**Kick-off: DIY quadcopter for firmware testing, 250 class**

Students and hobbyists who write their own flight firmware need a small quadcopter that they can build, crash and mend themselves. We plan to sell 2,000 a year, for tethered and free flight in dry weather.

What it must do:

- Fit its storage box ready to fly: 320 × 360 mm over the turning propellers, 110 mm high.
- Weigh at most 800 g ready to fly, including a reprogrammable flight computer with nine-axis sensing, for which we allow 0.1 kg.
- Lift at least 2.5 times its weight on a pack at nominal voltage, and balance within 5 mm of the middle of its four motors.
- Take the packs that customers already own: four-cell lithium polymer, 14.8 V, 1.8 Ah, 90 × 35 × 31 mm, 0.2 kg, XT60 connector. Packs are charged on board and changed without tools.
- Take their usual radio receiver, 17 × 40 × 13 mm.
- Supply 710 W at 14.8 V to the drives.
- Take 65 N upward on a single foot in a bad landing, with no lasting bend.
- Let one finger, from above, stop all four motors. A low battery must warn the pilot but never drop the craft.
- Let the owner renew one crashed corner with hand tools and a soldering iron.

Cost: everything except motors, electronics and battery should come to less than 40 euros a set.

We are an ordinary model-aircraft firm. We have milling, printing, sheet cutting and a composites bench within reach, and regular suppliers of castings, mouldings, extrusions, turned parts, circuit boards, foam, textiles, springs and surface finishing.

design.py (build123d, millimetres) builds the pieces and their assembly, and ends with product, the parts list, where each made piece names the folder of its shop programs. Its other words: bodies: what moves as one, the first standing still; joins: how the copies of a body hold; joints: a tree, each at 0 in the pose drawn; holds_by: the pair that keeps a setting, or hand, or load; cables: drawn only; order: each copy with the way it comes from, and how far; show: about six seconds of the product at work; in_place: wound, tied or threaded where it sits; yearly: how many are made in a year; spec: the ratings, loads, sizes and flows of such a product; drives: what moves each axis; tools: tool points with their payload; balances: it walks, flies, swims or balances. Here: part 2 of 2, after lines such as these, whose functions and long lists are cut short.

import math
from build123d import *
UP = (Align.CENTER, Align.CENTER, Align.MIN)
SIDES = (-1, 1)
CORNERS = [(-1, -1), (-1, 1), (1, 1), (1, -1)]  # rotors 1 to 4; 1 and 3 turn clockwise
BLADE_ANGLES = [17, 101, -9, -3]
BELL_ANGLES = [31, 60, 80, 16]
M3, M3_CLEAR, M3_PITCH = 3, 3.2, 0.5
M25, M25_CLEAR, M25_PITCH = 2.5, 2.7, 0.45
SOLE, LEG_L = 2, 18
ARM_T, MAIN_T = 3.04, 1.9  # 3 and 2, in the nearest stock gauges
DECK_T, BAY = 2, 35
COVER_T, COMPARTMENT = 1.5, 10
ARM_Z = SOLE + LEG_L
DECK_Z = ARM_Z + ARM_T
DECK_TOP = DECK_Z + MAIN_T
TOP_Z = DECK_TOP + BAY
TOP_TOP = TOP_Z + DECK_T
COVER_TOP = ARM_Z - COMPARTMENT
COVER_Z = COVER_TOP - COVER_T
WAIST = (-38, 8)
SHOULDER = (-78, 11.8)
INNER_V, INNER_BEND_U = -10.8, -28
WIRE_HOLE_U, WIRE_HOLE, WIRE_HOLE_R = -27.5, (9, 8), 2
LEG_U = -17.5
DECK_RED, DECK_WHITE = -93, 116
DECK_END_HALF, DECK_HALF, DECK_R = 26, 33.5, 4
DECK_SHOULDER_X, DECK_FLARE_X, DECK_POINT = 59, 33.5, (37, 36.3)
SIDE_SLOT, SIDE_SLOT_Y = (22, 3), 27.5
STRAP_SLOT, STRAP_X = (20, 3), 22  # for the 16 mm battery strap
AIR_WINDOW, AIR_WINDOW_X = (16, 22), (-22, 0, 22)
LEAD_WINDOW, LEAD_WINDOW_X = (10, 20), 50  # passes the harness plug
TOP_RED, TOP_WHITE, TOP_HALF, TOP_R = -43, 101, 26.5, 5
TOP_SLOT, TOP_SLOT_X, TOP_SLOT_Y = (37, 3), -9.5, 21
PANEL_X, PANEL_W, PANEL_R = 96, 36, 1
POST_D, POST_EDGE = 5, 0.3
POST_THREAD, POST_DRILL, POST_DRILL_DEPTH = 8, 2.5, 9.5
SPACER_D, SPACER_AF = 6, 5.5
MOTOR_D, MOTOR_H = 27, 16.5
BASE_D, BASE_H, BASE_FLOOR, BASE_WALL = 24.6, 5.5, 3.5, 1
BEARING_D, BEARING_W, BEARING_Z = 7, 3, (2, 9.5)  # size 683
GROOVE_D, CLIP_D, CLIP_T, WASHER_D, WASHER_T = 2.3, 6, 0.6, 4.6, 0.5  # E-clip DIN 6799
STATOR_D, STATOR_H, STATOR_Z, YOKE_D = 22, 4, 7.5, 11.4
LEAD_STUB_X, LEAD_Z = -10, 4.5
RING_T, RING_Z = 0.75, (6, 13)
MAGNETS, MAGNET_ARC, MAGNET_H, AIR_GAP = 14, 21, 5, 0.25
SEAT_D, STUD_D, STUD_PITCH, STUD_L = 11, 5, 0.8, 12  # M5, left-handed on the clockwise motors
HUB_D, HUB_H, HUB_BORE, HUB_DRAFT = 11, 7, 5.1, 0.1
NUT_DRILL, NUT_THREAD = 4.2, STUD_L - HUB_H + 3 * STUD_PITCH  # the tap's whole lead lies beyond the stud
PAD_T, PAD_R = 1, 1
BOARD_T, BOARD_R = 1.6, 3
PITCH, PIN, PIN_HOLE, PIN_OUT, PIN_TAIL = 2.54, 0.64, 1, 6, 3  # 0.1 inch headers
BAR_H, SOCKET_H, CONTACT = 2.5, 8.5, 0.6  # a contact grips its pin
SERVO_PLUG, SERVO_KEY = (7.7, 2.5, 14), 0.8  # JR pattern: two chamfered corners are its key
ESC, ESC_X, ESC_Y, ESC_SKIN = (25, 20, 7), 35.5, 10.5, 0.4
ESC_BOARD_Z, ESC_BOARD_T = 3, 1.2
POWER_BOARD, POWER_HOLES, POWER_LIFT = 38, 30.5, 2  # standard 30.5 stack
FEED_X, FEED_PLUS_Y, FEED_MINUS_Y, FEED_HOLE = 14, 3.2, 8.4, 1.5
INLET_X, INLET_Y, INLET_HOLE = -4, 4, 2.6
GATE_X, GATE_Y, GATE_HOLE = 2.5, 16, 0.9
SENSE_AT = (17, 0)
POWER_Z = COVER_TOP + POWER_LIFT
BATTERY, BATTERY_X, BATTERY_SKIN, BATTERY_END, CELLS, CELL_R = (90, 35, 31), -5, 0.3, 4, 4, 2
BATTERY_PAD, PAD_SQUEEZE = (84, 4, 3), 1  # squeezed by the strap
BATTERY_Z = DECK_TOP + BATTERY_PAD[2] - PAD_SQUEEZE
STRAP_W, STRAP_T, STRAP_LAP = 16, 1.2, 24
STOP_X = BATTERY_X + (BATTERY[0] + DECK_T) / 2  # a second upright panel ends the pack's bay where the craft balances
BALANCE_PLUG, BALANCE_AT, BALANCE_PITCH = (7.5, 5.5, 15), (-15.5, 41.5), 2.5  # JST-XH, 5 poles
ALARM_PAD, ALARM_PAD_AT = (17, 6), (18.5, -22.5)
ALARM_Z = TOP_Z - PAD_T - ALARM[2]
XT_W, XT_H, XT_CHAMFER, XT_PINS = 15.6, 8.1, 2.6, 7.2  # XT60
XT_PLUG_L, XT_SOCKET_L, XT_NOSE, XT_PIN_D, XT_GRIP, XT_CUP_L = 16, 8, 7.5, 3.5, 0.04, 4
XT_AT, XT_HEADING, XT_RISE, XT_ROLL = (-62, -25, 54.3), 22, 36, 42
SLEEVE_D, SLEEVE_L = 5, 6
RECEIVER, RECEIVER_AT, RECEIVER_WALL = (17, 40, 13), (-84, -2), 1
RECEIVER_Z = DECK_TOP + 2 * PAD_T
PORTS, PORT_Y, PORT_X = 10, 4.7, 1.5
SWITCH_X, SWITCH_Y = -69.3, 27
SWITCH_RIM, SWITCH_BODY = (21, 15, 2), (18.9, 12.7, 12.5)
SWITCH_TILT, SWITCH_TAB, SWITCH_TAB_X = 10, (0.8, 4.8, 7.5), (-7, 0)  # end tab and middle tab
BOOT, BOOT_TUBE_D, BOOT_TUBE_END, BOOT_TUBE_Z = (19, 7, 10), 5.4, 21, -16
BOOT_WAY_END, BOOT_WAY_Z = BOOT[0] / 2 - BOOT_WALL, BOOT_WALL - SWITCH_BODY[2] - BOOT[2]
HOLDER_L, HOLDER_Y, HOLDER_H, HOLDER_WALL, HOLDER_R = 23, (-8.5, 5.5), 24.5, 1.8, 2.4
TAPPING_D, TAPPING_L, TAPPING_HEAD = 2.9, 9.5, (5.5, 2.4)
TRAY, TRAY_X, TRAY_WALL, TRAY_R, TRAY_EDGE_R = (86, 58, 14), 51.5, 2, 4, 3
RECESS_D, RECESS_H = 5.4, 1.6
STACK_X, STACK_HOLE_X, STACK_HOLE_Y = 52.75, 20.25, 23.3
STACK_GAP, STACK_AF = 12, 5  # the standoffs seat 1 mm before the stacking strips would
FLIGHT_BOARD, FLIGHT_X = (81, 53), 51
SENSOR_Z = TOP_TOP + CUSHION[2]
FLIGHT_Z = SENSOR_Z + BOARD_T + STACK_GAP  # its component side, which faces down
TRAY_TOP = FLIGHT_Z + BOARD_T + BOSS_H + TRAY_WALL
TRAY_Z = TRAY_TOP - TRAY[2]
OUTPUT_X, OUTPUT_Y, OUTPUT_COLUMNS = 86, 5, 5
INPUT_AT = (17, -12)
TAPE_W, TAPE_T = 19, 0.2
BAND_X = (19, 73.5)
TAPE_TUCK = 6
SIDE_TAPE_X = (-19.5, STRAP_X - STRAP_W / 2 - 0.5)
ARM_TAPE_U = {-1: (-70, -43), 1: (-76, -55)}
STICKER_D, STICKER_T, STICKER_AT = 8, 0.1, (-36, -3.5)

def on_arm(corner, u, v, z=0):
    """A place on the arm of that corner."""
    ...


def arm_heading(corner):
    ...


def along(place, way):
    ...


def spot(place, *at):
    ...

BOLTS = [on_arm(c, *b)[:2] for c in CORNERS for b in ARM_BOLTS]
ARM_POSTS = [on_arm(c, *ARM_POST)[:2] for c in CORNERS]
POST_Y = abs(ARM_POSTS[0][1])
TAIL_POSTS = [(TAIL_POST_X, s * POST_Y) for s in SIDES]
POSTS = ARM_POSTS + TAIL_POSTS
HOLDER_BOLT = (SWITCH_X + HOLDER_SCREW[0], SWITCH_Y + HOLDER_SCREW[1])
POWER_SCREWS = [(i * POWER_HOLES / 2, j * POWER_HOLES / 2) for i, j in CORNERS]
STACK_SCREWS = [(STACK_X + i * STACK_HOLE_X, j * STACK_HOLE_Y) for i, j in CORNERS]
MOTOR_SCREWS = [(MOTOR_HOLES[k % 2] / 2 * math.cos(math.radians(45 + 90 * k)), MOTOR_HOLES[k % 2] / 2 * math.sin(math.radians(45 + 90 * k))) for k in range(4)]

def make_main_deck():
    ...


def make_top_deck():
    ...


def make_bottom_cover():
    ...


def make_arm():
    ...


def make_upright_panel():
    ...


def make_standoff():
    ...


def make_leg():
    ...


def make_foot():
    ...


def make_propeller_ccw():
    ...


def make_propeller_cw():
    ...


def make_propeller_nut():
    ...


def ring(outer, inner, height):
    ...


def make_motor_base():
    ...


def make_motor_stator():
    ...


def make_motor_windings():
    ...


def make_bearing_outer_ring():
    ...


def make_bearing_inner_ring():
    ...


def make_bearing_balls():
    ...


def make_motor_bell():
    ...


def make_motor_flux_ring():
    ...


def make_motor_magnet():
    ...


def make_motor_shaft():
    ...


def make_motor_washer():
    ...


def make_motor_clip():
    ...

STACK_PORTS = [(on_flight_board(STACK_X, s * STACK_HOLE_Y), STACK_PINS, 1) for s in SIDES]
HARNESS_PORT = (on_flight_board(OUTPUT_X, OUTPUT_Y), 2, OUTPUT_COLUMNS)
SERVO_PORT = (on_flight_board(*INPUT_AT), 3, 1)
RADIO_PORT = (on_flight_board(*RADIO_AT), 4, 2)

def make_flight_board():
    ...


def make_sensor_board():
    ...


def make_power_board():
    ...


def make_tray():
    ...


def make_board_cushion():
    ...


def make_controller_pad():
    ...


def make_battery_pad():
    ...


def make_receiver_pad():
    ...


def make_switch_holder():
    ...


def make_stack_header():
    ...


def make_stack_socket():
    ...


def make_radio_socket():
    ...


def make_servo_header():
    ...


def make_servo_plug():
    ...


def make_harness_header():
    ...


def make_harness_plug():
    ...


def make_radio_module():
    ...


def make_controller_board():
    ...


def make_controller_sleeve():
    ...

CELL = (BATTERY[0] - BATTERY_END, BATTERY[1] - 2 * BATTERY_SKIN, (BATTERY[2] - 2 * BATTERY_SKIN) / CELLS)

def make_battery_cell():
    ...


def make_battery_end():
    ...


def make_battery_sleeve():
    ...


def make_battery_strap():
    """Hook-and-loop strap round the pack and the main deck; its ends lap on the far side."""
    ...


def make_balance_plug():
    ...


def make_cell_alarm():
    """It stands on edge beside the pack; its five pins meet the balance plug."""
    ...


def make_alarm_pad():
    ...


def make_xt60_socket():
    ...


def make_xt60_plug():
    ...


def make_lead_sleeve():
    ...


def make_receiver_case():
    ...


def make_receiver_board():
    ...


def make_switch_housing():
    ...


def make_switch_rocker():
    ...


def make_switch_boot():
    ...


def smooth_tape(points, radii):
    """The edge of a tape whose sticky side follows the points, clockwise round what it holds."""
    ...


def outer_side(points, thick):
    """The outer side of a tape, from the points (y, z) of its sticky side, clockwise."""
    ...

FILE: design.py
def creased_tape(stations, thick=TAPE_T):
    """A tape that changes shape across its width. Each station: its x at the main deck, its lean, and the points (y, z) of the sticky side, clockwise."""
    outlines = []
    for x, lean, points in stations:
        line, back = [Vector(y, z) for y, z in points], outer_side(points, thick)
        outlines.append(Wire.make_polygon([(x + lean * (p.Y - DECK_Z), p.X, p.Y) for p in line + back[::-1]]))
    with BuildPart() as tape:
        add(Solid.make_loft(outlines, ruled=True))
    return tape.part


def tray_band(deck_half, tuck):
    half = [(deck_half - tuck, DECK_Z), (deck_half, DECK_Z), (deck_half, DECK_TOP), (TRAY[1] / 2, TRAY_Z), (TRAY[1] / 2, TRAY_TOP)]
    radii = [0, 0, 0, TRAY_EDGE_R]
    edge = smooth_tape([(-y, z) for y, z in half] + half[::-1], radii + radii[::-1])
    with BuildPart() as band:
        extrude(Plane.YZ * edge, amount=TAPE_W / 2, both=True)
    return band.part


def make_front_band():
    return tray_band(DECK_HALF, TAPE_TUCK)


def make_rear_band():
    return tray_band(DECK_END_HALF, DECK_END_HALF - TAPE_T)


MOUND_Z = RECEIVER_Z + RECEIVER[2] + 4.2  # over the receiver and the battery leads
HUMP_Z = TOP_TOP + 10.5  # over the leads on the top deck
END_BAND_X = (DECK_RED + 0.5, RECEIVER_AT[0] + RECEIVER[0] / 2)
LEAD_STRAP_END, LEAD_STRAP_Z = END_BAND_X[0] + 10, 18.7  # a 10 mm strap, which passes under the main leads below the deck
STRIP_DRIFT, STRIP_CREST_X = 9, -46
BATTERY_BAND_X, BATTERY_BAND_LEAN = (-36.8, -33, -17.5), -0.17


def make_long_strip():
    front, back, top = TRAY_X - TRAY[0] / 2, TRAY_X + TRAY[0] / 2, TRAY_TOP + TAPE_T
    end, land = LEAD_STRAP_END + 0.5, MOUND_Z + TAPE_T
    edge = smooth_tape([(end, land), (end + 6, land), (STRIP_CREST_X, HUMP_Z + TAPE_T), (front, top), (back, top), (back, TRAY_Z), (TOP_WHITE, TOP_TOP), (TOP_WHITE, TOP_Z), (TOP_WHITE - 3, TOP_Z)],
                       [6, 0, 0, TRAY_EDGE_R, 0, 0, 0])
    middle = [(end - 1, STRIP_DRIFT), (STRIP_CREST_X, 0), (TOP_WHITE + 1, 0)]
    with BuildPart() as strip:
        extrude(Plane.XZ * edge, amount=2 * TAPE_W, both=True)
        with BuildSketch():
            Polygon(*[(x, y - TAPE_W / 2) for x, y in middle], *[(x, y + TAPE_W / 2) for x, y in middle[::-1]], align=None)
        extrude(amount=2 * TRAY_TOP, mode=Mode.INTERSECT)
    return strip.part


def make_battery_band():
    def across(deck_half, near_z, far_z):
        side = [(deck_half - 2, DECK_Z), (deck_half, DECK_Z), (deck_half, DECK_TOP), (TOP_HALF, TOP_TOP)]
        return [(-y, z) for y, z in side] + [(-20, near_z), (-11, max(near_z, far_z - 1)), (-5, far_z), (10, far_z), (20.5, TOP_TOP + 4.5)] + side[::-1]
    shapes = [(DECK_POINT[1], HUMP_Z, HUMP_Z), (DECK_HALF, HUMP_Z, HUMP_Z), (DECK_HALF, TOP_TOP + 2, TOP_TOP + 6)]
    return creased_tape([(x, BATTERY_BAND_LEAN, across(*shape)) for x, shape in zip(BATTERY_BAND_X, shapes)])


def make_plug_tape():
    """A flap from the battery band's shoulder onto the upper end of the XT60 plug."""
    def on_plug(z):
        return [spot(XT60, x, XT_H / 2 + t, z) for x, t in ((XT_CHAMFER - XT_W / 2, 0), (0, 0), (0, TAPE_T), (XT_CHAMFER - XT_W / 2, TAPE_T))]

    def on_band(x):
        return [(x + BATTERY_BAND_LEAN * (HUMP_Z - DECK_Z), y, HUMP_Z + TAPE_T + t) for y, t in ((-20, 0), (-15.5, 0), (-15.5, TAPE_T), (-20, TAPE_T))]
    sections = [on_plug(XT_PLUG_L - 1.5), on_plug(XT_PLUG_L + 0.2), on_band(BATTERY_BAND_X[0] - 0.2), on_band(BATTERY_BAND_X[1])]
    with BuildPart() as tape:
        add(Solid.make_loft([Wire.make_polygon(corners) for corners in sections], ruled=True))
    return tape.part


def end_section(bulge, crown):
    """The sticky side of the end band, round the deck, the receiver and the battery leads."""
    return [(-TAPE_T, DECK_Z), (-DECK_END_HALF, DECK_Z), (-DECK_END_HALF, DECK_TOP), (-bulge, MOUND_Z - 4), (2 - bulge, MOUND_Z + crown - 2), (-24, MOUND_Z + crown), (-3, MOUND_Z), (22, MOUND_Z),
            (24, MOUND_Z - 1), (26.5, MOUND_Z - 4), (DECK_END_HALF + TAPE_T, DECK_TOP), (DECK_END_HALF + TAPE_T, DECK_Z), (TAPE_T, DECK_Z)]


def make_end_band():
    holder_end = SWITCH_X - HOLDER_L / 2 - TAPE_T
    tape = creased_tape([(END_BAND_X[0], 0, end_section(30.5, 2.5)), (holder_end + 1, 0, end_section(35, 4.5)), (END_BAND_X[1], 0, end_section(35.5, 7))])
    with BuildPart() as band:
        add(tape)
        with Locations((holder_end, SWITCH_Y + HOLDER_Y[0] - TAPE_T)):
            Box(HOLDER_L, HOLDER_L, TOP_Z, align=Align.MIN, mode=Mode.SUBTRACT)  # gathered beside the switch's holder
    return band.part


def make_lead_strap():
    """Hook-and-loop strap over the end band; it keeps the battery leads off the blades if the tape lets go. Its ends lap under the deck."""
    def across(bulge, crown):
        skin = [(p.X, p.Y) for p in outer_side(end_section(bulge, crown), TAPE_T)[1:-1]]
        lap = LEAD_STRAP_Z - STRAP_T - 0.1
        return [(7, LEAD_STRAP_Z), (-8, LEAD_STRAP_Z), *skin, (8, lap), (-8.2, lap), (-20, lap + 2.6)]
    return creased_tape([(END_BAND_X[0], 0, across(30.5, 2.5)), (LEAD_STRAP_END, 0, across(34.1, 4.1))], STRAP_T)


def make_side_tape():
    edge = smooth_tape([(1.8 - SIDE_SLOT_Y, DECK_TOP), (-22, DECK_TOP), (-BATTERY[1] / 2, BATTERY_Z + 3), (-BATTERY[1] / 2, BATTERY_Z + 7.5)], [1, 1])
    with BuildPart() as tape:
        extrude(Plane.YZ * edge, amount=SIDE_TAPE_X[1] - SIDE_TAPE_X[0], dir=(1, 0, 0))
    return tape.part


def make_post_tape():
    post = -POST_Y - POST_D / 2
    edge = smooth_tape([(0.3 - DECK_HALF, DECK_TOP), (2 - DECK_HALF, DECK_TOP), (post, DECK_TOP + 8), (post, DECK_TOP + 11)], [1, 3])
    with BuildPart() as tape:
        extrude(Plane.YZ * edge, amount=7, both=True)
    return tape.part


def make_lead_patch():
    edge = smooth_tape([(-TOP_HALF, TOP_Z), (-TOP_HALF, TOP_TOP + 1.6), (-12, TOP_TOP + 1.6), (-9, TOP_TOP), (7, TOP_TOP)], [1, 3, 3])
    with BuildPart() as patch:
        extrude(Plane.YZ * edge, amount=TAPE_W / 2, both=True)
    return patch.part


def arm_tape(end):
    """Wound round an arm and the three phase wires under it."""
    def across(u):
        outer = WAIST[1] + (SHOULDER[1] - WAIST[1]) * ((u - WAIST[0] - 3) / (SHOULDER[0] - WAIST[0] - 3)) ** 2 + 0.15
        return (u, 0, [(-TAPE_T, -1.8), (INNER_V + 3, -1.8), (INNER_V, 0), (INNER_V, ARM_T), (outer, ARM_T), (outer, 0), (outer - 1, -1.8), (TAPE_T, -1.8)])
    return creased_tape([across(u) for u in ARM_TAPE_U[end]])


def make_arm_tape(end, side):
    tape = arm_tape(end)
    return tape if end != side else mirror(tape, Plane.XZ)


def make_sticker():
    with BuildPart() as sticker:
        Cylinder(STICKER_D / 2, STICKER_T, align=UP)
    return sticker.part


# ================================================================ standard fasteners
# The frame's and motors' screws carry a nylon locking patch against the rotors' shaking; they are drawn and listed plain
def make_button_screw(d, length):
    head, high, key = {M3: (5.7, 1.65, 2), M25: (4.7, 1.4, 1.5)}[d]
    with BuildPart() as screw:
        with BuildSketch(Plane.XZ):
            with BuildLine():
                Polyline((0.45 * d, high), (0, high), (0, -length), (0.38 * d, -length), (d / 2, 0.12 * d - length), (d / 2, 0), (head / 2, 0), (head / 2, 0.15 * high))
                RadiusArc((head / 2, 0.15 * high), (0.45 * d, high), -0.55 * head)
            make_face()
        revolve(axis=Axis.Z)
        with BuildSketch(Plane.XY.offset(high)):
            RegularPolygon(key / 2, 6, major_radius=False)
        extrude(amount=-0.65 * high, mode=Mode.SUBTRACT)
    return screw.part


def make_tapping_screw():
    head, high = TAPPING_HEAD
    with BuildPart() as screw:
        with BuildSketch(Plane.XZ):
            Polygon((0, -TAPPING_L), (0.1 * TAPPING_D, -TAPPING_L), (TAPPING_D / 2, 0.8 * TAPPING_D - TAPPING_L), (TAPPING_D / 2, 0),
                    (head / 2, 0), (head / 2, 0.6 * high), (head / 3, high), (0, high), align=None)
        revolve(axis=Axis.Z)
        with BuildSketch(Plane.XY.offset(high)):
            for turn in (0, 90):
                Rectangle(TAPPING_D, 0.2 * TAPPING_D, rotation=turn)
        extrude(amount=-0.6 * high, mode=Mode.SUBTRACT)
    return screw.part


def hexagon(across, height, bore):
    with BuildPart() as part:
        Cylinder(0.59 * across, height, align=UP)
        chamfer(part.edges().filter_by(GeomType.CIRCLE), 0.08 * across)
        with BuildSketch():
            RegularPolygon(across / 2, 6, major_radius=False)
        extrude(amount=height, mode=Mode.INTERSECT)
        Hole(bore / 2)
    return part.part


def make_lock_nut():
    across, thread, height = 5.5, 2.4, 4  # ISO 10511 M3
    body = hexagon(across, thread, M3)
    with BuildPart() as nut:
        add(body)
        with Locations((0, 0, thread)):
            Cone(2.6, 2.2, height - thread, align=UP)  # collar round the nylon insert
        Hole(M3 / 2)
    return nut.part


def make_stack_standoff():
    return hexagon(STACK_AF, STACK_GAP, M25)


def make_spacer():
    return hexagon(SPACER_AF, COMPARTMENT, M3)


def make_nylon_spacer():
    return ring(SPACER_D, M3_CLEAR, POWER_LIFT)


# ================================================================ places
FLIP = Rot(180, 0, 0)
MOTORS = [Location(on_arm(c, 0, 0, DECK_Z), (0, 0, arm_heading(c))) for c in CORNERS]
BELLS = [Location(on_arm(c, 0, 0, DECK_Z), (0, 0, a)) for c, a in zip(CORNERS, BELL_ANGLES)]
PROPS = [Location(on_arm(c, 0, 0, DECK_Z + MOTOR_H), (0, 0, a)) for c, a in zip(CORNERS, BLADE_ANGLES)]
ARMS = [m * (FLIP if c[0] == c[1] else Pos(0, 0, -ARM_T)) for c, m in zip(CORNERS, MOTORS)]
CONTROLLERS = [Location((i * ESC_X, j * ESC_Y, COVER_TOP + PAD_T), (0, 0, 90 - 90 * i)) for i, j in CORNERS]
FLIGHT = Pos(FLIGHT_X, 0, FLIGHT_Z + BOARD_T) * FLIP
SWITCH = Pos(SWITCH_X, SWITCH_Y, DECK_TOP + HOLDER_H + SWITCH_BODY[2])
XT60 = Pos(*XT_AT) * Rot(0, 0, XT_HEADING) * Rot(0, -XT_RISE, 0) * Rot(XT_ROLL, 0, 0) * Plane.YZ.location
PORT_PLACES = [Pos(RECEIVER_AT[0] + PORT_X, RECEIVER_AT[1] + PORT_Y + s * (PORTS - 1) * PITCH / 2, RECEIVER_Z + RECEIVER[2] / 2) * Rot(0, 90, 0) for s in SIDES]
BATTERY_FRONT = BATTERY_X - BATTERY[0] / 2

if __name__ == "__main__":
    arm, standoff, leg, foot, spacer = make_arm(), make_standoff(), make_leg(), make_foot(), make_spacer()
    prop_cw, prop_ccw, prop_nut = make_propeller_cw(), make_propeller_ccw(), make_propeller_nut()
    base, stator, windings, bell, flux_ring = make_motor_base(), make_motor_stator(), make_motor_windings(), make_motor_bell(), make_motor_flux_ring()
    magnet, shaft, washer, clip = make_motor_magnet(), make_motor_shaft(), make_motor_washer(), make_motor_clip()
    outer_ring, inner_ring, balls = make_bearing_outer_ring(), make_bearing_inner_ring(), make_bearing_balls()
    m3x5, m3x6, m3x8, m3x10, m25x6, m25x10 = (make_button_screw(*size) for size in ((M3, 5), (M3, 6), (M3, 8), (M3, 10), (M25, 6), (M25, 10)))
    controller_board, controller_sleeve, controller_pad = make_controller_board(), make_controller_sleeve(), make_controller_pad()
    cell, battery_pad, lead_sleeve, sticker = make_battery_cell(), make_battery_pad(), make_lead_sleeve(), make_sticker()
    panel, receiver_pad = make_upright_panel(), make_receiver_pad()
    servo_plug, stack_header, stack_socket = make_servo_plug(), make_stack_header(), make_stack_socket()
    nut, nylon_spacer, stack_standoff = make_lock_nut(), make_nylon_spacer(), make_stack_standoff()
    assembly = Compound(children=[
        Pos(0, 0, DECK_Z) * make_main_deck(),  # Main deck-1
        Pos(0, 0, TOP_Z) * make_top_deck(),  # Top deck-1
        Pos(0, 0, COVER_Z) * make_bottom_cover(),  # Bottom cover-1
        *[Pos(x - DECK_T / 2, 0, DECK_TOP + BAY / 2) * Plane.YZ.location * panel for x in (PANEL_X, STOP_X)],  # Upright panel
        *[place * arm for place in ARMS],  # Arm
        *[Pos(x, y, DECK_TOP) * standoff for x, y in POSTS],  # Standoff
        *[Pos(*on_arm(c, LEG_U, 0, SOLE)) * leg for c in CORNERS],  # Leg
        *[Pos(*on_arm(c, LEG_U, 0)) * foot for c in CORNERS],  # Foot
        *[Pos(x, y, COVER_TOP) * spacer for x, y in BOLTS],  # Spacer
        *[Pos(x, y, DECK_TOP) * m3x10 for x, y in BOLTS],  # Arm screw
        *[Pos(x, y, ARM_Z) * FLIP * m3x10 for x, y in ARM_POSTS],  # Root screw
        *[Pos(x, y, DECK_Z) * FLIP * m3x8 for x, y in TAIL_POSTS],  # Tail screw
        *[Pos(x, y, TOP_TOP) * m3x8 for x, y in POSTS],  # Top screw
        *[Pos(x, y, COVER_Z) * FLIP * m3x5 for x, y in BOLTS],  # Cover screw
        *[Pos(*on_arm(c, LEG_U, 0, DECK_Z)) * m3x8 for c in CORNERS],  # Leg screw
        *[m * Pos(x, y, -ARM_T) * FLIP * m3x6 for m in MOTORS for x, y in MOTOR_SCREWS],  # Motor screw
        *[m * base for m in MOTORS],  # Motor base
        *[m * stator for m in MOTORS],  # Motor stator
        *[m * windings for m in MOTORS],  # Motor windings
        *[m * Pos(0, 0, z) * outer_ring for m in MOTORS for z in BEARING_Z],  # Bearing outer ring
        *[m * Pos(0, 0, z) * balls for m in MOTORS for z in BEARING_Z],  # Bearing balls
        *[b * Pos(0, 0, z) * inner_ring for b in BELLS for z in BEARING_Z],  # Bearing inner ring
        *[b * bell for b in BELLS[::2]],  # Motor bell CW
        *[b * bell for b in BELLS[1::2]],  # Motor bell CCW
        *[b * Pos(0, 0, RING_Z[0]) * flux_ring for b in BELLS],  # Motor flux ring
        *[b * Location((0, 0, STATOR_Z + (STATOR_H - MAGNET_H) / 2), (0, 0, k * 360 / MAGNETS)) * magnet for b in BELLS for k in range(MAGNETS)],  # Motor magnet
        *[b * shaft for b in BELLS],  # Motor shaft
        *[b * Pos(0, 0, BEARING_Z[0] - WASHER_T) * washer for b in BELLS],  # Motor washer
        *[b * Pos(0, 0, BEARING_Z[0] - WASHER_T - CLIP_T) * clip for b in BELLS],  # Motor clip
        PROPS[0] * prop_cw,  # Red propeller CW-1
        PROPS[1] * prop_ccw,  # Red propeller CCW-1
        PROPS[2] * prop_cw,  # White propeller CW-1
        PROPS[3] * prop_ccw,  # White propeller CCW-1
        *[p * Pos(0, 0, HUB_H) * prop_nut for p in PROPS[::2]],  # Red propeller nut
        *[p * Pos(0, 0, HUB_H) * prop_nut for p in PROPS[1::2]],  # Black propeller nut
        *[c * controller_board for c in CONTROLLERS],  # Speed controller board
        *[c * controller_sleeve for c in CONTROLLERS],  # Speed controller sleeve
        *[c * Pos(0, 0, -PAD_T) * controller_pad for c in CONTROLLERS],  # Controller pad
        Pos(0, 0, POWER_Z) * make_power_board(),  # Power board-1
        *[Pos(x, y, COVER_TOP) * nylon_spacer for x, y in POWER_SCREWS],  # Nylon spacer
        *[Pos(x, y, COVER_Z) * FLIP * m3x10 for x, y in POWER_SCREWS],  # Power board screw
        *[Pos(x, y, POWER_Z + BOARD_T) * nut for x, y in POWER_SCREWS],  # Power board nut
        *[Pos(BATTERY_X, s * (AIR_WINDOW[1] + BATTERY_PAD[1] + PAD_T) / 2, DECK_TOP) * battery_pad for s in SIDES],  # Battery pad
        *[Pos(BATTERY_X + BATTERY_END / 2, 0, BATTERY_Z + BATTERY_SKIN + k * CELL[2]) * cell for k in range(CELLS)],  # Battery cell
        Pos(BATTERY_FRONT + BATTERY_END / 2, 0, BATTERY_Z) * make_battery_end(),  # Battery end-1
        Pos(BATTERY_X, 0, BATTERY_Z) * make_battery_sleeve(),  # Battery sleeve-1
        Pos(STRAP_X, 0, DECK_Z) * make_battery_strap(),  # Battery strap-1
        Pos(BALANCE_AT[0], -(BATTERY[1] + BALANCE_PLUG[1]) / 2, BALANCE_AT[1]) * make_balance_plug(),  # Balance plug-1
        Pos(BALANCE_AT[0] + BALANCE_PLUG[0] / 2, -(BATTERY[1] + BALANCE_PLUG[1]) / 2, ALARM_Z) * make_cell_alarm(),  # Cell alarm-1
        Pos(*ALARM_PAD_AT, TOP_Z - PAD_T) * make_alarm_pad(),  # Alarm pad-1
        XT60 * make_xt60_socket(),  # XT60 socket-1
        XT60 * make_xt60_plug(),  # XT60 plug-1
        *[XT60 * Pos(XT_PINS / 2, 0, z) * lead_sleeve for z in (-XT_SOCKET_L - SLEEVE_L,)],  # Red sleeve
        *[XT60 * Pos(x, 0, z) * lead_sleeve for x, z in ((-XT_PINS / 2, -XT_SOCKET_L - SLEEVE_L), (XT_PINS / 2, XT_PLUG_L), (-XT_PINS / 2, XT_PLUG_L))],  # Black sleeve
        Pos(*RECEIVER_AT, DECK_TOP) * receiver_pad,  # Receiver hook pad-1
        Pos(*RECEIVER_AT, DECK_TOP + PAD_T) * receiver_pad,  # Receiver loop pad-1
        Pos(*RECEIVER_AT, RECEIVER_Z) * make_receiver_case(),  # Receiver case-1
        Pos(*RECEIVER_AT, RECEIVER_Z) * make_receiver_board(),  # Receiver board-1
        PORT_PLACES[0] * servo_plug,  # Blanking plug-1
        FLIGHT * Pos(*SERVO_PORT[0], BOARD_T + BAR_H) * servo_plug,  # Servo plug-1
        PORT_PLACES[1] * servo_plug,  # Servo plug-2
        FLIGHT * Pos(*HARNESS_PORT[0], BOARD_T + BAR_H) * make_harness_plug(),  # Harness plug-1
        Pos(SWITCH_X, SWITCH_Y, DECK_TOP) * make_switch_holder(),  # Switch holder-1
        Pos(*HOLDER_BOLT, DECK_Z) * FLIP * make_tapping_screw(),  # Holder screw-1
        SWITCH * make_switch_housing(),  # Switch housing-1
        SWITCH * Location((0, 0, SWITCH_RIM[2] / 2), (0, -SWITCH_TILT, 0)) * make_switch_rocker(),  # Switch rocker-1
        SWITCH * make_switch_boot(),  # Switch boot-1
        Pos(STACK_X, 0, TOP_TOP) * make_board_cushion(),  # Board cushion-1
        Pos(STACK_X, 0, SENSOR_Z) * make_sensor_board(),  # Sensor board-1
        *[Pos(STACK_X, s * STACK_HOLE_Y, SENSOR_Z + BOARD_T) * stack_header for s in SIDES],  # Stack header
        FLIGHT * make_flight_board(),  # Flight board-1
        *[FLIGHT * Pos(*at, BOARD_T) * stack_socket for at, _, _ in STACK_PORTS],  # Stack socket
        FLIGHT * Pos(*SERVO_PORT[0], BOARD_T) * make_servo_header(),  # Servo header-1
        FLIGHT * Pos(*HARNESS_PORT[0], BOARD_T) * make_harness_header(),  # Harness header-1
        FLIGHT * Pos(*RADIO_PORT[0], BOARD_T) * make_radio_socket(),  # Radio socket-1
        FLIGHT * Pos(*RADIO_PORT[0], BOARD_T + SOCKET_H) * make_radio_module(),  # Radio module-1
        *[Pos(x, y, SENSOR_Z + BOARD_T) * stack_standoff for x, y in STACK_SCREWS],  # Stack standoff
        *[Pos(x, y, SENSOR_Z) * FLIP * m25x6 for x, y in STACK_SCREWS],  # Sensor board screw
        Pos(TRAY_X, 0, TRAY_Z) * make_tray(),  # Tray-1
        *[Pos(x, y, TRAY_TOP - RECESS_H) * m25x10 for x, y in STACK_SCREWS],  # Tray screw
        Pos(BAND_X[0], 0, 0) * make_front_band(),  # Front tape band-1
        Pos(BAND_X[1], 0, 0) * make_rear_band(),  # Rear tape band-1
        Pos(0, 0, 0) * make_long_strip(),  # Long tape strip-1
        Pos(0, 0, 0) * make_battery_band(),  # Battery tape band-1
        Pos(0, 0, 0) * make_end_band(),  # End tape band-1
        Pos(0, 0, 0) * make_lead_strap(),  # Lead strap-1
        Pos(SIDE_TAPE_X[0], 0, 0) * make_side_tape(),  # Side tape-1
        Pos(35.7, 0, 0) * make_post_tape(),  # Post tape-1
        Pos(0, 0, 0) * make_plug_tape(),  # Plug tape-1
        Pos(-5.5, 0, 0) * make_lead_patch(),  # Lead tape-1
        MOTORS[0] * Pos(0, 0, -ARM_T) * make_arm_tape(*CORNERS[0]),  # Arm tape A-1
        MOTORS[1] * Pos(0, 0, -ARM_T) * make_arm_tape(*CORNERS[1]),  # Arm tape B-1
        MOTORS[2] * Pos(0, 0, -ARM_T) * make_arm_tape(*CORNERS[2]),  # Arm tape C-1
        MOTORS[3] * Pos(0, 0, -ARM_T) * make_arm_tape(*CORNERS[3]),  # Arm tape D-1
        Pos(*on_arm(CORNERS[0], *STICKER_AT, DECK_Z)) * sticker,  # Blue sticker-1
        Pos(*on_arm(CORNERS[3], *STICKER_AT, DECK_Z)) * sticker,  # Yellow sticker-1
    ])


# ================================================================ product
def copies(name, *numbers):
    return [f"{name}-{n}" for n in numbers]


def every(name, count):
    return copies(name, *range(1, count + 1))


def tapped(d, pitch, start, end, male=False):
    return {"male": male, "d": d, "pitch": pitch, "from": list(start), "to": list(end)}


def bought(name, material, finish, grams, **more):
    return {"bought": name, "material": material, "finish": finish, "grams": grams, **more}


RED_ANODISED, BLACK_ANODISED = "#a8182c anodised", "black anodised"
LOADED_PLATE = {"material": "aluminium 7075-T6", "finish": BLACK_ANODISED}
LIGHT_PLATE = {"material": "phenolic laminate", "finish": "#19191b plastic"}
RED_BLADE, WHITE_BLADE = "#e03a1c plastic", "#ece6d6 plastic"
MOTOR = "brushless outrunner motor 2204, 1800 KV, 14.8 V 12 A, M5 stud"  # wound for four cells on 12 A controllers
CONTROLLER = "brushless speed controller 12 A, 2 to 4 cells, with 5 V 1 A output"
PACK = "lithium polymer battery pack 4S 14.8 V 1800 mAh 35C, with XT60 and balance leads"
RADIO_RECEIVER = "radio control receiver 2.4 GHz, 8 channels, 5 V 70 mA"
HOOK_AND_LOOP = "hook-and-loop tape 15 x 36, self-adhesive, a pair"
ROCKER = "rectangular rocker switch 21 x 15, 1-pole, 10 A"
STUD = tapped(STUD_D, STUD_PITCH, (0, 0, MOTOR_H), (0, 0, MOTOR_H + STUD_L), True)
BELL_NAMES = ["Motor bell CW-1", "Motor bell CCW-1", "Motor bell CW-2", "Motor bell CCW-2"]
PROP_NAMES = ["Red propeller CW-1", "Red propeller CCW-1", "White propeller CW-1", "White propeller CCW-1"]
NUT_NAMES = ["Red propeller nut-1", "Black propeller nut-1", "Red propeller nut-2", "Black propeller nut-2"]
TAPES = {"Front tape band": 0.9, "Rear tape band": 1.1, "Long tape strip": 1.1, "Battery tape band": 0.6, "End tape band": 0.7, "Side tape": 0.2, "Lead tape": 0.2, "Post tape": 0.1, "Plug tape": 0.05,
         "Arm tape A": 0.3, "Arm tape B": 0.3, "Arm tape C": 0.3, "Arm tape D": 0.3}
ROTORS = [f"rotor {n}" for n in range(1, 5)]
THRUST = 6  # newtons of one rotor at full throttle, on a full pack
LANDING = 65  # newtons: about 9.5 times the weight, on one foot


def turning(n):
    return [BELL_NAMES[n - 1], *(f"{name}-{n}" for name in ("Motor flux ring", "Motor shaft", "Motor washer", "Motor clip")),
            *copies("Bearing inner ring", 2 * n - 1, 2 * n), *copies("Motor magnet", *range((n - 1) * MAGNETS + 1, n * MAGNETS + 1))]


def standing(n):
    return [*(f"{name}-{n}" for name in ("Motor base", "Motor stator", "Motor windings")), *copies("Bearing outer ring", 2 * n - 1, 2 * n), *copies("Bearing balls", 2 * n - 1, 2 * n)]


def from_above(names, travel=30):
    return {"put": names, "from": [0, 0, 1], "travel": travel}


def from_below(names, travel=30):
    return {"put": names, "from": [0, 0, -1], "travel": travel}


def wound(*names):
    # Bands are wound round; patches and strips are only pressed on
    return [{"put": [name + "-1"], "in_place": "wound"} for name in names]


def cable(d, finish, *corners, bend=None):
    """A cable on the frame: straight between the corners, which are rounded."""
    points, through = [Vector(*c) for c in corners], []
    ways = [(b - a).normalized() for a, b in zip(points, points[1:])]
    stops = [(points[0], ways[0])]
    for p, a, b in zip(points[1:], ways, ways[1:]):
        reach = (bend or 3.3 * d) * math.tan(math.radians(a.get_angle(b)) / 2)
        stops += [(p - a * reach, a), (p + b * reach, b)]
    for p, way in stops + [(points[-1], ways[-1])]:
        if not through or (p - Vector(through[-1][1])).length > 0.3:
            through.append(["frame", [round(v, 2) for v in p], [round(v, 3) for v in way]])
    return {"d": d, "finish": finish, "through": through}


RED, BLACK, WHITE, ORANGE, BROWN = "#d8402a rubber", "black rubber", "#d8d8d4 rubber", "#e8821e rubber", "#5a2a18 rubber"
ESC_WIRE_Z = COVER_TOP + PAD_T + ESC_BOARD_Z + ESC_BOARD_T
POWER_TOP = POWER_Z + BOARD_T
PLUG_END_Z = FLIGHT_Z - BAR_H - SERVO_PLUG[2]
PHASE_D, FEED_D, SERVO_D, MAIN_D, PACK_D = 1.4, 2, 1.2, 3.4, 4
LOW_RUN, HIGH_RUN, LANE = 19.5, 21, 2.2  # the signal leads pass side by side between the speed controllers and the strap


def phase_wire(corner, k):
    (i, j), v, z = corner, 1.5 * k, ARM_Z - 0.9
    return cable(PHASE_D, BLACK, (i * (ESC_X + ESC[0] / 2 - 2), j * (ESC_Y - 3 * k), ESC_WIRE_Z + PHASE_D / 2), (i * (57.7 + v), j * (ESC_Y - 3 * k), ESC_WIRE_Z + PHASE_D / 2),
                 (i * (57.7 + v), j * 23, z), on_arm(corner, -74, 4.9 + 1.1 * v, z), on_arm(corner, -58, v, z), on_arm(corner, WIRE_HOLE_U - 2.5, v, z),
                 on_arm(corner, WIRE_HOLE_U + 2.5, v, DECK_Z + LEAD_Z), on_arm(corner, LEAD_STUB_X, v, DECK_Z + LEAD_Z))


def feed_wire(corner, y, finish):
    (i, j), z = corner, ESC_WIRE_Z + FEED_D / 2
    return cable(FEED_D, finish, (i * (ESC_X - ESC[0] / 2 + 2), j * y, z), (i * (POWER_BOARD / 2 + 2.5), j * y, z), (i * FEED_X, j * y, POWER_TOP + FEED_D / 2))


def to_harness_plug(column, z):
    """From under the main deck, through its lead window and the top deck, to that column of the harness plug."""
    lane, y = LANE * (column - 1), OUTPUT_Y + (column - (OUTPUT_COLUMNS - 1) / 2) * PITCH
    return [(30, lane, z), (LEAD_WINDOW_X - 2, lane, z), (LEAD_WINDOW_X + 3, lane, 32), (OUTPUT_X, y, 48), (OUTPUT_X, y, PLUG_END_Z)]


def servo_lead(corner, column):
    # A flat lead of three cores, drawn by its thickness
    (i, j), z = corner, ESC_WIRE_Z + SERVO_D / 2
    start = [(i * (ESC_X - ESC[0] / 2 + 2), j * 11.5, z), (i * 21, j * 11.5, z + 0.3)]
    run = [(12, j * 11.3, LOW_RUN), (12, j * 2, LOW_RUN)] if i > 0 else [(-12, j * 10.5, HIGH_RUN), (8, LANE * (column - 1), HIGH_RUN)]
    return cable(SERVO_D, BLACK, *start, *run, *to_harness_plug(column, run[-1][2]))


def sense_wire(column):
    return cable(SERVO_D, RED, (*SENSE_AT, POWER_TOP + SERVO_D / 2), (*SENSE_AT, LOW_RUN), *to_harness_plug(column, LOW_RUN))


def receiver_wire(k, finish):
    """One of three wires side by side: each corner of the middle one, and the way to its neighbour there."""
    start, z = spot(PORT_PLACES[1], 0, 0, SERVO_PLUG[2]), TOP_TOP + 0.9
    corners = [(start, (0, 0, 2)), ((-60, start.Y, start.Z), (0, 0, 1)), ((-46, 25.3, start.Z), (0, 0, 1)), ((-33, 25.3, start.Z), (-0.4, 0, 1)), ((-23, TOP_SLOT_Y, 45), (-0.9, 0, 0.6)),
               ((-13, TOP_SLOT_Y, 64.6), (-0.6, 0, 1)), ((-4, TOP_SLOT_Y, 64.4), (0, 0.7, 0.7)), ((5, TOP_SLOT_Y, 64), (1, 1, 0)), ((5, 10, 64), (1, -1, 0)), ((-14, 10, 63.6), (0.7, -1, 0)),
               ((-18.5, -4, z), (1, 0, 0)), ((-16, -17, z), (0.9, 0.6, 0)), ((-5, -23, z), (0.3, 1, 0)), ((INPUT_AT[0], -23, z), (-1, 1, 0)), ((*INPUT_AT, z), (-2, 0, 0)), ((*INPUT_AT, PLUG_END_Z), (-2, 0, 0))]
    return cable(SERVO_D, finish, *[Vector(p) + Vector(way) * (k * SERVO_D) for p, way in corners])


def balance_wire(k, finish):
    z, y = BALANCE_AT[1] + k * BALANCE_PITCH, -(BATTERY[1] + BALANCE_PLUG[1]) / 2
    low = 39 + 1.5 * k
    return cable(SERVO_D, finish, (BATTERY_FRONT, -10, low), (-58, -10, low), (-58, -22, low), (-41, -25, low + 1), (-33, -25, z), (-26, y, z), (BALANCE_AT[0] - BALANCE_PLUG[0] / 2, y, z))


def xt_lead(side, end):
    """The solder cup of one pole of the XT60 pair, and a place just beyond its sleeve."""
    cup = XT_PLUG_L + XT_CUP_L if end > 0 else -XT_SOCKET_L - XT_CUP_L
    return [spot(XT60, side * XT_PINS / 2, 0, cup), spot(XT60, side * XT_PINS / 2, 0, cup + end * (7 if end > 0 else 4.5))]


def switch_wire(k, finish):
    """The upper lead ends on the middle tab; the lower one passes under that to the end tab."""
    e, (end, middle) = 0.75 * k, [x + SWITCH_TAB[0] / 2 for x in SWITCH_TAB_X]
    z, under = BOOT_TUBE_Z + e, (BOOT_WAY_Z - SWITCH_BODY[2] - SWITCH_TAB[2]) / 2
    in_boot = [(middle, z)] if k > 0 else [(end, under + 2), (end + 4, under), (middle + 2, under), (BOOT_WAY_END, z)]
    return cable(PHASE_D, finish, *[spot(SWITCH, x, 0, height) for x, height in (*in_boot, (BOOT_TUBE_END + 2, z))], (-39, 26, 43 + e), (-14, 26.5, 32 + e),
                 (k * GATE_X - 2, SIDE_SLOT_Y, 29), (k * GATE_X, SIDE_SLOT_Y, 17.5), (k * GATE_X, GATE_Y, POWER_TOP + PHASE_D / 2))

# Rails and what hangs on them:
#   14.8 V, 35 A at full throttle, 44 A at most: battery (63 A), 12 AWG leads, XT60 (60 A), 14 AWG leads, power board with two 30 A fuses side by side. Two MOSFETs in its return
#       cut all four drives, 0.1 s after the rocker switch opens; the switch carries 14 mA on its own two wires. A low pack cuts nothing: the sense wire takes its voltage
#       to the flight board, which sounds its buzzer from 3.5 V a cell so that the pilot lands. The cell alarm on the balance plug sounds by itself.
#   14.8 V, 11 A each at most: power board, 18 AWG pair, speed controller n (12 A), three 20 AWG phase wires, motor n. No encoder and no brake: the controller senses the idle phase.
#   5 V, 1 A: speed controller 1, its servo lead, flight board, and on through the receiver lead to the receiver (70 mA). The other servo leads carry pulse and ground only.
#       All four, and the sense wire, end in the one keyed harness plug.
#   3.3 V, 0.2 A: the flight board's regulator; microcontroller and memory card, the sensor board on the stacking headers, the radio module in its socket.
CABLES = [
    cable(PACK_D, RED, (BATTERY_FRONT, 9.5, 47), (-70, 9.5, 42.1), (-100, -1.5, 42.1), (-100, -26.5, 43), (-86.5, -27.8, 43), *xt_lead(1, -1)[::-1], bend=12),
    cable(PACK_D, BLACK, (BATTERY_FRONT, 5, 47), (-69, 5, 42.1), (-81, 0.8, 42.1), (-96, -4, 42.1), (-96, -26.5, 38), (-80, -31, 38.5), *xt_lead(-1, -1)[::-1], bend=12),
    cable(MAIN_D, RED, *xt_lead(1, 1), (-28, -2, 64), (-36, 14, 64), (-51, 13.6, 63.6), (-69, 13.5, 42), (-101, 14.5, 41.8), (-101, -5, 20.6), (-70, -INLET_Y, 20.6), (-18, -INLET_Y, 20.6),
          (INLET_X, -INLET_Y, POWER_TOP + MAIN_D / 2), bend=10.3),
    cable(MAIN_D, BLACK, *xt_lead(-1, 1), (-23, -4, 64), (-33, 17.5, 64), (-51, 17.1, 63.6), (-69, 17.3, 42), (-104, 19, 41.8), (-104, 1, 20.6), (-70, INLET_Y, 20.6), (-18, INLET_Y, 20.6),
          (INLET_X, INLET_Y, POWER_TOP + MAIN_D / 2), bend=10.3),
    switch_wire(1, RED), switch_wire(-1, BLACK),
    *[feed_wire(c, y, finish) for c in CORNERS for y, finish in ((FEED_PLUS_Y, RED), (FEED_MINUS_Y, BLACK))],
    *[phase_wire(c, k) for c in CORNERS for k in (-1, 0, 1)],
    *[servo_lead(c, column) for c, column in zip(CORNERS, (2, 4, 3, 0))], sense_wire(1),
    *[receiver_wire(k, finish) for k, finish in zip((-1, 0, 1), (BROWN, RED, ORANGE))],
    *[balance_wire(k, finish) for k, finish in zip(range(-2, 3), (WHITE, BLACK, RED, BLACK, WHITE))],
]

product = {
    "name": "Kinetis test quadcopter, 250 class",
    "yearly": 2000,
    "pieces": {
        "Main deck": {"folder": "main_deck", **LOADED_PLATE},
        "Top deck": {"folder": "top_deck", **LIGHT_PLATE},
        "Bottom cover": {"folder": "bottom_cover", **LIGHT_PLATE},
        "Upright panel": {"folder": "upright_panel", **LIGHT_PLATE},
        "Arm": {"folder": "arm", **LOADED_PLATE},
        "Standoff": {"folder": "standoff", "material": "aluminium 6061-T6", "finish": RED_ANODISED,
                     "threads": [tapped(M3, M3_PITCH, (0, 0, 0), (0, 0, POST_THREAD)), tapped(M3, M3_PITCH, (0, 0, BAY), (0, 0, BAY - POST_THREAD))]},
        "Leg": {"folder": "leg", "material": "aluminium 6061-T6", "finish": RED_ANODISED},
        "Foot": {"folder": "foot", "material": "TPE", "finish": "#8d8880 plastic"},
        "Red propeller CW": {"folder": "propeller_cw", "material": "PA6-GF30", "finish": RED_BLADE},
        "White propeller CW": {"folder": "propeller_cw", "material": "PA6-GF30", "finish": WHITE_BLADE},
        "Red propeller CCW": {"folder": "propeller_ccw", "material": "PA6-GF30", "finish": RED_BLADE},
        "White propeller CCW": {"folder": "propeller_ccw", "material": "PA6-GF30", "finish": WHITE_BLADE},
        # The red nuts are tapped left-handed, so that the clockwise propellers' drag tightens them.
        "Red propeller nut": {"folder": "propeller_nut_left", "material": "aluminium 6061-T6", "finish": RED_ANODISED,
                              "threads": [{**tapped(STUD_D, STUD_PITCH, (0, 0, 0), (0, 0, NUT_THREAD)), "left": True}]},
        "Black propeller nut": {"folder": "propeller_nut_right", "material": "aluminium 6061-T6", "finish": BLACK_ANODISED},
        "Switch holder": {"folder": "switch_holder", "material": "ABS", "finish": "black plastic"},
        "Tray": {"folder": "tray", "material": "PC", "finish": "#123f7d translucent plastic"},
        "Flight board": {"folder": "flight_board", "material": "FR4", "finish": "black plastic"},
        "Sensor board": {"folder": "sensor_board", "material": "FR4", "finish": "black plastic"},
        "Power board": {"folder": "power_board", "material": "FR4", "finish": "black plastic"},
        **{name: {"folder": name.lower().replace(" ", "_"), "material": "foam", "finish": "black foam"} for name in ("Board cushion", "Controller pad", "Battery pad")},
        **{f"Receiver {half} pad": bought(HOOK_AND_LOOP, "PA6", "black fabric", 0.2) for half in ("hook", "loop")},
        "Battery strap": bought("hook-and-loop battery strap 16 x 170, back to back", "PA6 fabric", "black fabric", 1.5, flexible=True),
        "Lead strap": bought("hook-and-loop strap 10 x 185, back to back", "PA6 fabric", "black fabric", 1, flexible=True),
        "Motor base": bought(MOTOR, "aluminium 7075", BLACK_ANODISED, 4, threads=[tapped(M3, M3_PITCH, (x, y, 0), (x, y, BASE_FLOOR)) for x, y in MOTOR_SCREWS]),
        "Motor stator": bought(MOTOR, "electrical steel", "#4c5a48 paint", 4.8),
        "Motor windings": bought(MOTOR, "enamelled copper", "copper", 4.2),
        "Bearing outer ring": bought(MOTOR, "bearing steel", "steel", 0.27),
        "Bearing balls": bought(MOTOR, "bearing steel", "steel", 0.05),
        "Bearing inner ring": bought(MOTOR, "bearing steel", "steel", 0.13),
        "Motor bell CW": bought(MOTOR, "aluminium 7075", BLACK_ANODISED, 2.9, threads=[{**STUD, "left": True}]),
        "Motor bell CCW": bought(MOTOR, "aluminium 7075", BLACK_ANODISED, 2.9, threads=[STUD]),
        "Motor flux ring": bought(MOTOR, "steel", "blackened steel", 3.4),
        "Motor magnet": bought(MOTOR, "neodymium", "nickel", 0.25),
        "Motor shaft": bought(MOTOR, "hardened steel", "steel", 1.1),
        "Motor washer": bought(MOTOR, "brass", "brass", 0.04),
        "Motor clip": bought(MOTOR, "spring steel", "blackened steel", 0.09),
        "Speed controller board": bought(CONTROLLER, "FR4", "#1d5a34 plastic", 8.2),
        "Speed controller sleeve": bought(CONTROLLER, "polyolefin", "black plastic", 0.8),
        "Battery cell": bought(PACK, "aluminium laminate pouch", "aluminium", 44),
        "Battery end": bought(PACK, "FR4 and tape", "aluminium", 11),
        "Battery sleeve": bought(PACK, "PVC", "clear", 4),
        "Balance plug": bought(PACK, "PA66", "white plastic", 1),
        "Cell alarm": bought("lithium polymer cell alarm with buzzers, up to 8 cells, 40 x 25 x 11, set to 3.5 V a cell, pins 6 to 9 cut off", "FR4", "black plastic", 9),
        "Alarm pad": bought("double-sided foam tape 6 x 1, 17 long", "foam", "black foam", 0.02),
        "XT60 socket": bought("XT60 socket, 60 A", "PA66 and brass", "#e8b414 plastic", 3.4),
        "XT60 plug": bought("XT60 plug, 60 A", "PA66 and brass", "#e8b414 plastic", 3.4),
        "Red sleeve": bought("heat-shrink sleeve 6/3, red", "polyolefin", "#d8402a plastic", 0.06),
        "Black sleeve": bought("heat-shrink sleeve 6/3, black", "polyolefin", "#2a2a2c plastic", 0.06),
        "Receiver case": bought(RADIO_RECEIVER, "ABS", "black plastic", 4),
        "Receiver board": bought(RADIO_RECEIVER, "FR4", "#1d5a34 plastic", 8),
        "Blanking plug": bought("blanking plug for a spare servo port, 3 poles, 2.54 mm, no contacts joined", "PA66", "#e8c010 plastic", 0.4),
        "Servo plug": bought("servo plug, 3 poles, 2.54 mm, 3 A", "PA66", "black plastic", 0.4),
        "Switch housing": bought(ROCKER, "PA66", "black plastic", 3),
        "Switch rocker": bought(ROCKER, "PA66", "black plastic", 1),
        "Switch boot": bought("heat-shrink boot, adhesive lined", "polyolefin", "black plastic", 1),
        "Stack header": bought("stacking pin strip, 8 poles at 2.54 mm, 3 A, keyed at pole 5", "PBT and brass", "black plastic", 0.5),
        "Stack socket": bought("stacking socket strip, 8 poles at 2.54 mm, 3 A, keyed at pole 5", "PBT and bronze", "black plastic", 0.4),
        "Servo header": bought("shrouded pin header, keyed, 3 poles at 2.54 mm, 3 A", "PBT and brass", "black plastic", 0.5),
        "Harness header": bought("box header DIN 41651, 2 x 5 poles at 2.54 mm, 3 A", "PBT and brass", "black plastic", 1.4),
        "Harness plug": bought("crimp housing with key, 2 x 5 poles at 2.54 mm, 3 A", "PA66 and bronze", "black plastic", 1.4),
        "Radio socket": bought("radio module socket, 2 x 4 poles at 2.54 mm", "PBT and bronze", "black plastic", 0.4),
        "Radio module": bought("2.4 GHz radio module nRF24L01+, 3.3 V 14 mA", "FR4", "black plastic", 2),
        "Stack standoff": bought("hexagon standoff M2.5 x 12, female-female, 5 across flats, brass", "brass", "brass", 1.8, threads=[tapped(M25, M25_PITCH, (0, 0, 0), (0, 0, STACK_GAP))]),
        "Spacer": bought("hexagon standoff M3 x 10, female-female, 5.5 across flats, aluminium", "aluminium", BLACK_ANODISED, 0.55, threads=[tapped(M3, M3_PITCH, (0, 0, 0), (0, 0, COMPARTMENT))]),
        "Nylon spacer": bought("round spacer M3 x 2, bore 3.2, outside 6, nylon", "PA6", "natural white nylon", 0.05),
        **{name: {"bought": "ISO7380 " + size, "finish": "blackened steel"} for name, size in (
            ("Arm screw", "M3x10"), ("Root screw", "M3x10"), ("Tail screw", "M3x8"), ("Top screw", "M3x8"), ("Cover screw", "M3x5"), ("Leg screw", "M3x8"),
            ("Motor screw", "M3x6"), ("Power board screw", "M3x10"), ("Sensor board screw", "M2.5x6"))},
        "Tray screw": {"bought": "ISO7380 M2.5x10", "finish": "zinc steel"},
        "Holder screw": {"bought": "TAPPING 2.9x9.5", "finish": "blackened steel"},
        "Power board nut": {"bought": "ISO10511 M3"},
        **{name: bought("PVC insulating tape 19 mm, black", "PVC", "#1c1b1b plastic", grams, flexible=True) for name, grams in TAPES.items()},
        "Blue sticker": bought("round sticker 8 mm, blue", "PVC", "#1478d2 plastic", 0.01, flexible=True),
        "Yellow sticker": bought("round sticker 8 mm, yellow", "PVC", "#d8c814 plastic", 0.01, flexible=True),
    },
    "bodies": {"frame": ["Main deck-1"], **{name: turning(n) + [PROP_NAMES[n - 1], NUT_NAMES[n - 1]] for n, name in enumerate(ROTORS, 1)}, "rocker": ["Switch rocker-1"]},
    "joins": [
        *[[f"Foot-{n}", f"Leg-{n}", "snap"] for n in range(1, 5)],
        *[[f"Controller pad-{n}", other, "glue"] for n in range(1, 5) for other in ("Bottom cover-1", f"Speed controller sleeve-{n}")],
        *[[f"Battery pad-{n}", "Main deck-1", "glue"] for n in (1, 2)],
        *[["Battery end-1", name, "solder"] for name in every("Battery cell", CELLS)],
        ["Battery strap-1", "Battery sleeve-1", "tie"], ["Battery strap-1", "Main deck-1", "tie"],  # drawn to 20 N, it holds the pack on its pads against 20 g
        ["Receiver hook pad-1", "Main deck-1", "glue"], ["Receiver loop pad-1", "Receiver case-1", "glue"],
        ["Lead strap-1", "End tape band-1", "tie"],
        ["Cell alarm-1", "Balance plug-1", "press"], ["Alarm pad-1", "Cell alarm-1", "glue"], ["Alarm pad-1", "Top deck-1", "glue"],
        ["Board cushion-1", "Top deck-1", "glue"], ["Board cushion-1", "Sensor board-1", "glue"],
        *[[name, "Sensor board-1", "solder"] for name in every("Stack header", 2)],
        *[[name, "Flight board-1", "solder"] for name in (*every("Stack socket", 2), "Servo header-1", "Harness header-1", "Radio socket-1")],
        # Plugs hold by their spring contacts and come off by hand; sleeves are shrunk on by heat: press and crimp
        ["Servo plug-1", "Servo header-1", "press"], ["Harness plug-1", "Harness header-1", "press"],
        ["Radio module-1", "Radio socket-1", "press"], ["Servo plug-2", "Receiver board-1", "press"], ["Blanking plug-1", "Receiver board-1", "press"],
        ["XT60 plug-1", "XT60 socket-1", "press"], ["Red sleeve-1", "XT60 socket-1", "crimp"], ["Black sleeve-1", "XT60 socket-1", "crimp"],
        ["Black sleeve-2", "XT60 plug-1", "crimp"], ["Black sleeve-3", "XT60 plug-1", "crimp"],
        ["Switch boot-1", "Switch housing-1", "glue"], ["Switch housing-1", "Switch holder-1", "glue"],  # it sits on the holder's rim, and one finger works it from above
        *[[tape + "-1", other + "-1", "glue"] for tape, others in {
            "Front tape band": ("Tray", "Main deck"), "Rear tape band": ("Tray", "Main deck"), "Long tape strip": ("Tray", "Top deck", "End tape band"),
            "Battery tape band": ("Main deck",), "End tape band": ("Main deck",), "Side tape": ("Main deck", "Battery sleeve"), "Lead tape": ("Top deck",),
            "Post tape": ("Main deck",), "Plug tape": ("Battery tape band", "XT60 plug")}.items() for other in others],
        *[[f"Arm tape {letter}-1", f"Arm-{n}", "glue"] for n, letter in enumerate("ABCD", 1)],
        ["Blue sticker-1", "Arm-1", "glue"], ["Yellow sticker-1", "Arm-4", "glue"],
    ],
    "joints": [
        *[{"name": name, "type": "hinge", "on": "frame", "moves": name, "at": on_arm(c, 0, 0, DECK_Z), "axis": [0, 0, -c[0] * c[1]]} for name, c in zip(ROTORS, CORNERS)],
        {"name": "switch", "type": "hinge", "on": "frame", "moves": "rocker", "at": spot(SWITCH, 0, 0, SWITCH_RIM[2] / 2), "axis": along(SWITCH, (0, 1, 0)),
         "range": [0, 2 * SWITCH_TILT], "holds_by": ["Switch rocker-1", "Switch housing-1"]},
    ],
    # 1800 rpm/V gives 5.3 mN m an ampere: 0.06 N m at the controller's 12 A, less 0.5 A of idling. Winding and controller have 0.25 ohm.
    # The propeller takes 0.044 N m at 23,000 rpm. Full throttle settles there with 8.7 A on 14.8 V, and at 25,500 rpm with 10.6 A on 16.8 V; hover is at 13,500 rpm.
    "drives": [{"joint": name, "by": [f"Motor stator-{n}", BELL_NAMES[n - 1]], "rated": 0.045, "peak": 0.06, "speed": 138000, "brake": False} for n, name in enumerate(ROTORS, 1)],
    "tools": [{"on": "Top deck-1", "at": [TRAY_X, 0, TOP_TOP], "payload_kg": 0.1}],
    "balances": True,
    "cables": CABLES,
    "order": [
        {"put": ["Main deck-1"]},
        from_above(every("Arm screw", 8)), from_below(every("Arm", 4)), from_below(every("Spacer", 8)),  # the screws hang in the deck, and pilot arms and spacers
        from_above(["Switch holder-1"]), from_below(["Holder screw-1"]),
        from_above(every("Standoff", 6)), from_below(every("Root screw", 4) + every("Tail screw", 2)),
        from_below(every("Leg", 4)), from_above(every("Leg screw", 4)), from_below(every("Foot", 4)),
        *[from_above(standing(n) + turning(n)) for n in range(1, 5)], from_below(every("Motor screw", 16)),
        {"group": "compartment", "steps": [
            {"put": ["Bottom cover-1"]}, from_above(every("Nylon spacer", 4)), from_above(["Power board-1"]), from_below(every("Power board screw", 4)), from_above(every("Power board nut", 4)),
            from_above(every("Controller pad", 4)), *[from_above([f"Speed controller board-{n}", f"Speed controller sleeve-{n}"]) for n in range(1, 5)]]},
        from_below(["@compartment"]), from_below(every("Cover screw", 8)),
        from_above(["Receiver hook pad-1", "Receiver loop pad-1"]), from_above(every("Battery pad", 2)),
        from_above(every("Upright panel", 2), 45), from_above(["Top deck-1"]), from_above(every("Top screw", 6)), *wound("Lead tape"),
        # The pack comes complete
        {"group": "battery", "steps": [
            {"put": ["Battery cell-1"]}, *[from_above([name]) for name in every("Battery cell", CELLS)[1:]],
            *[{"put": [name], "from": [-1, 0, 0], "travel": BATTERY[0] + 5} for name in ("Battery end-1", "Battery sleeve-1")]]},
        # It slides in at the red end up to its stop, and is charged in place through the XT60 and the balance plug.
        # To renew it, tape and straps are opened, the alarm is unplugged and the receiver is lifted off its hook-and-loop; no screw is undone.
        {"put": ["@battery"], "from": [-1, 0, 0], "travel": BATTERY_FRONT + BATTERY[0] - DECK_RED}, {"put": ["Battery strap-1"], "in_place": "threaded"},
        {"group": "alarm", "steps": [{"put": ["Balance plug-1"]}, {"put": ["Cell alarm-1"], "from": [1, 0, 0], "travel": 10}, from_above(["Alarm pad-1"])]},
        {"put": ["@alarm"], "from": [0, -1, 0], "travel": 20}, *wound("Side tape"),
        from_above(["Receiver case-1", "Receiver board-1"]), {"put": ["Blanking plug-1", "Servo plug-2"], "from": [1, 0, 0], "travel": 10},
        {"group": "sensors", "steps": [{"put": ["Sensor board-1"]}, from_above(every("Stack header", 2)), from_above(every("Stack standoff", 4)), from_below(every("Sensor board screw", 4))]},
        {"group": "computer", "steps": [
            {"put": ["Flight board-1"]}, from_below([*every("Stack socket", 2), "Servo header-1", "Harness header-1", "Radio socket-1"]), from_below(["Radio module-1", "Servo plug-1", "Harness plug-1"]),
            from_below(["@sensors"]), from_above(["Tray-1"]), from_above(every("Tray screw", 4))]},
        from_above(["Board cushion-1"]), from_above(["@computer"]),
        {"group": "switch", "steps": [{"put": ["Switch housing-1", "Switch rocker-1"]}, from_below(["Switch boot-1"])]}, from_above(["@switch"]),
        {"group": "connector", "steps": [
            {"put": ["XT60 plug-1"]}, {"put": copies("Black sleeve", 2, 3), "from": along(XT60, (0, 0, 1)), "travel": 10}, {"put": ["XT60 socket-1"], "from": along(XT60, (0, 0, -1)), "travel": 12},
            {"put": ["Red sleeve-1", "Black sleeve-1"], "from": along(XT60, (0, 0, -1)), "travel": 10}]}, from_above(["@connector"], 40),
        *wound("Post tape", "End tape band", "Lead strap", "Battery tape band", "Plug tape", "Front tape band", "Rear tape band", "Long tape strip", *(f"Arm tape {letter}" for letter in "ABCD")),
        from_above(["Blue sticker-1", "Yellow sticker-1"]), from_above(PROP_NAMES), from_above(NUT_NAMES),
    ],
    "show": [
        {"move": {"switch": 2 * SWITCH_TILT}, "seconds": 0.5},
        {"move": {name: 360 for name in ROTORS}, "seconds": 1.5},
        {"move": {name: 3600 for name in ROTORS}, "seconds": 3, "steady": True},
        {"move": {name: 3960 for name in ROTORS}, "seconds": 1},
        {"move": {"switch": 0}, "seconds": 0.5},
    ],
    "spec": {"grams": 700, "volts": 14.8, "watts": 710,
             "loads": [{"on": "Motor base-3", "newtons": THRUST, "way": [0, 0, 1]}, {"on": "Foot-1", "newtons": LANDING, "way": [0, 0, 1]}]},  # the four corners are alike
}
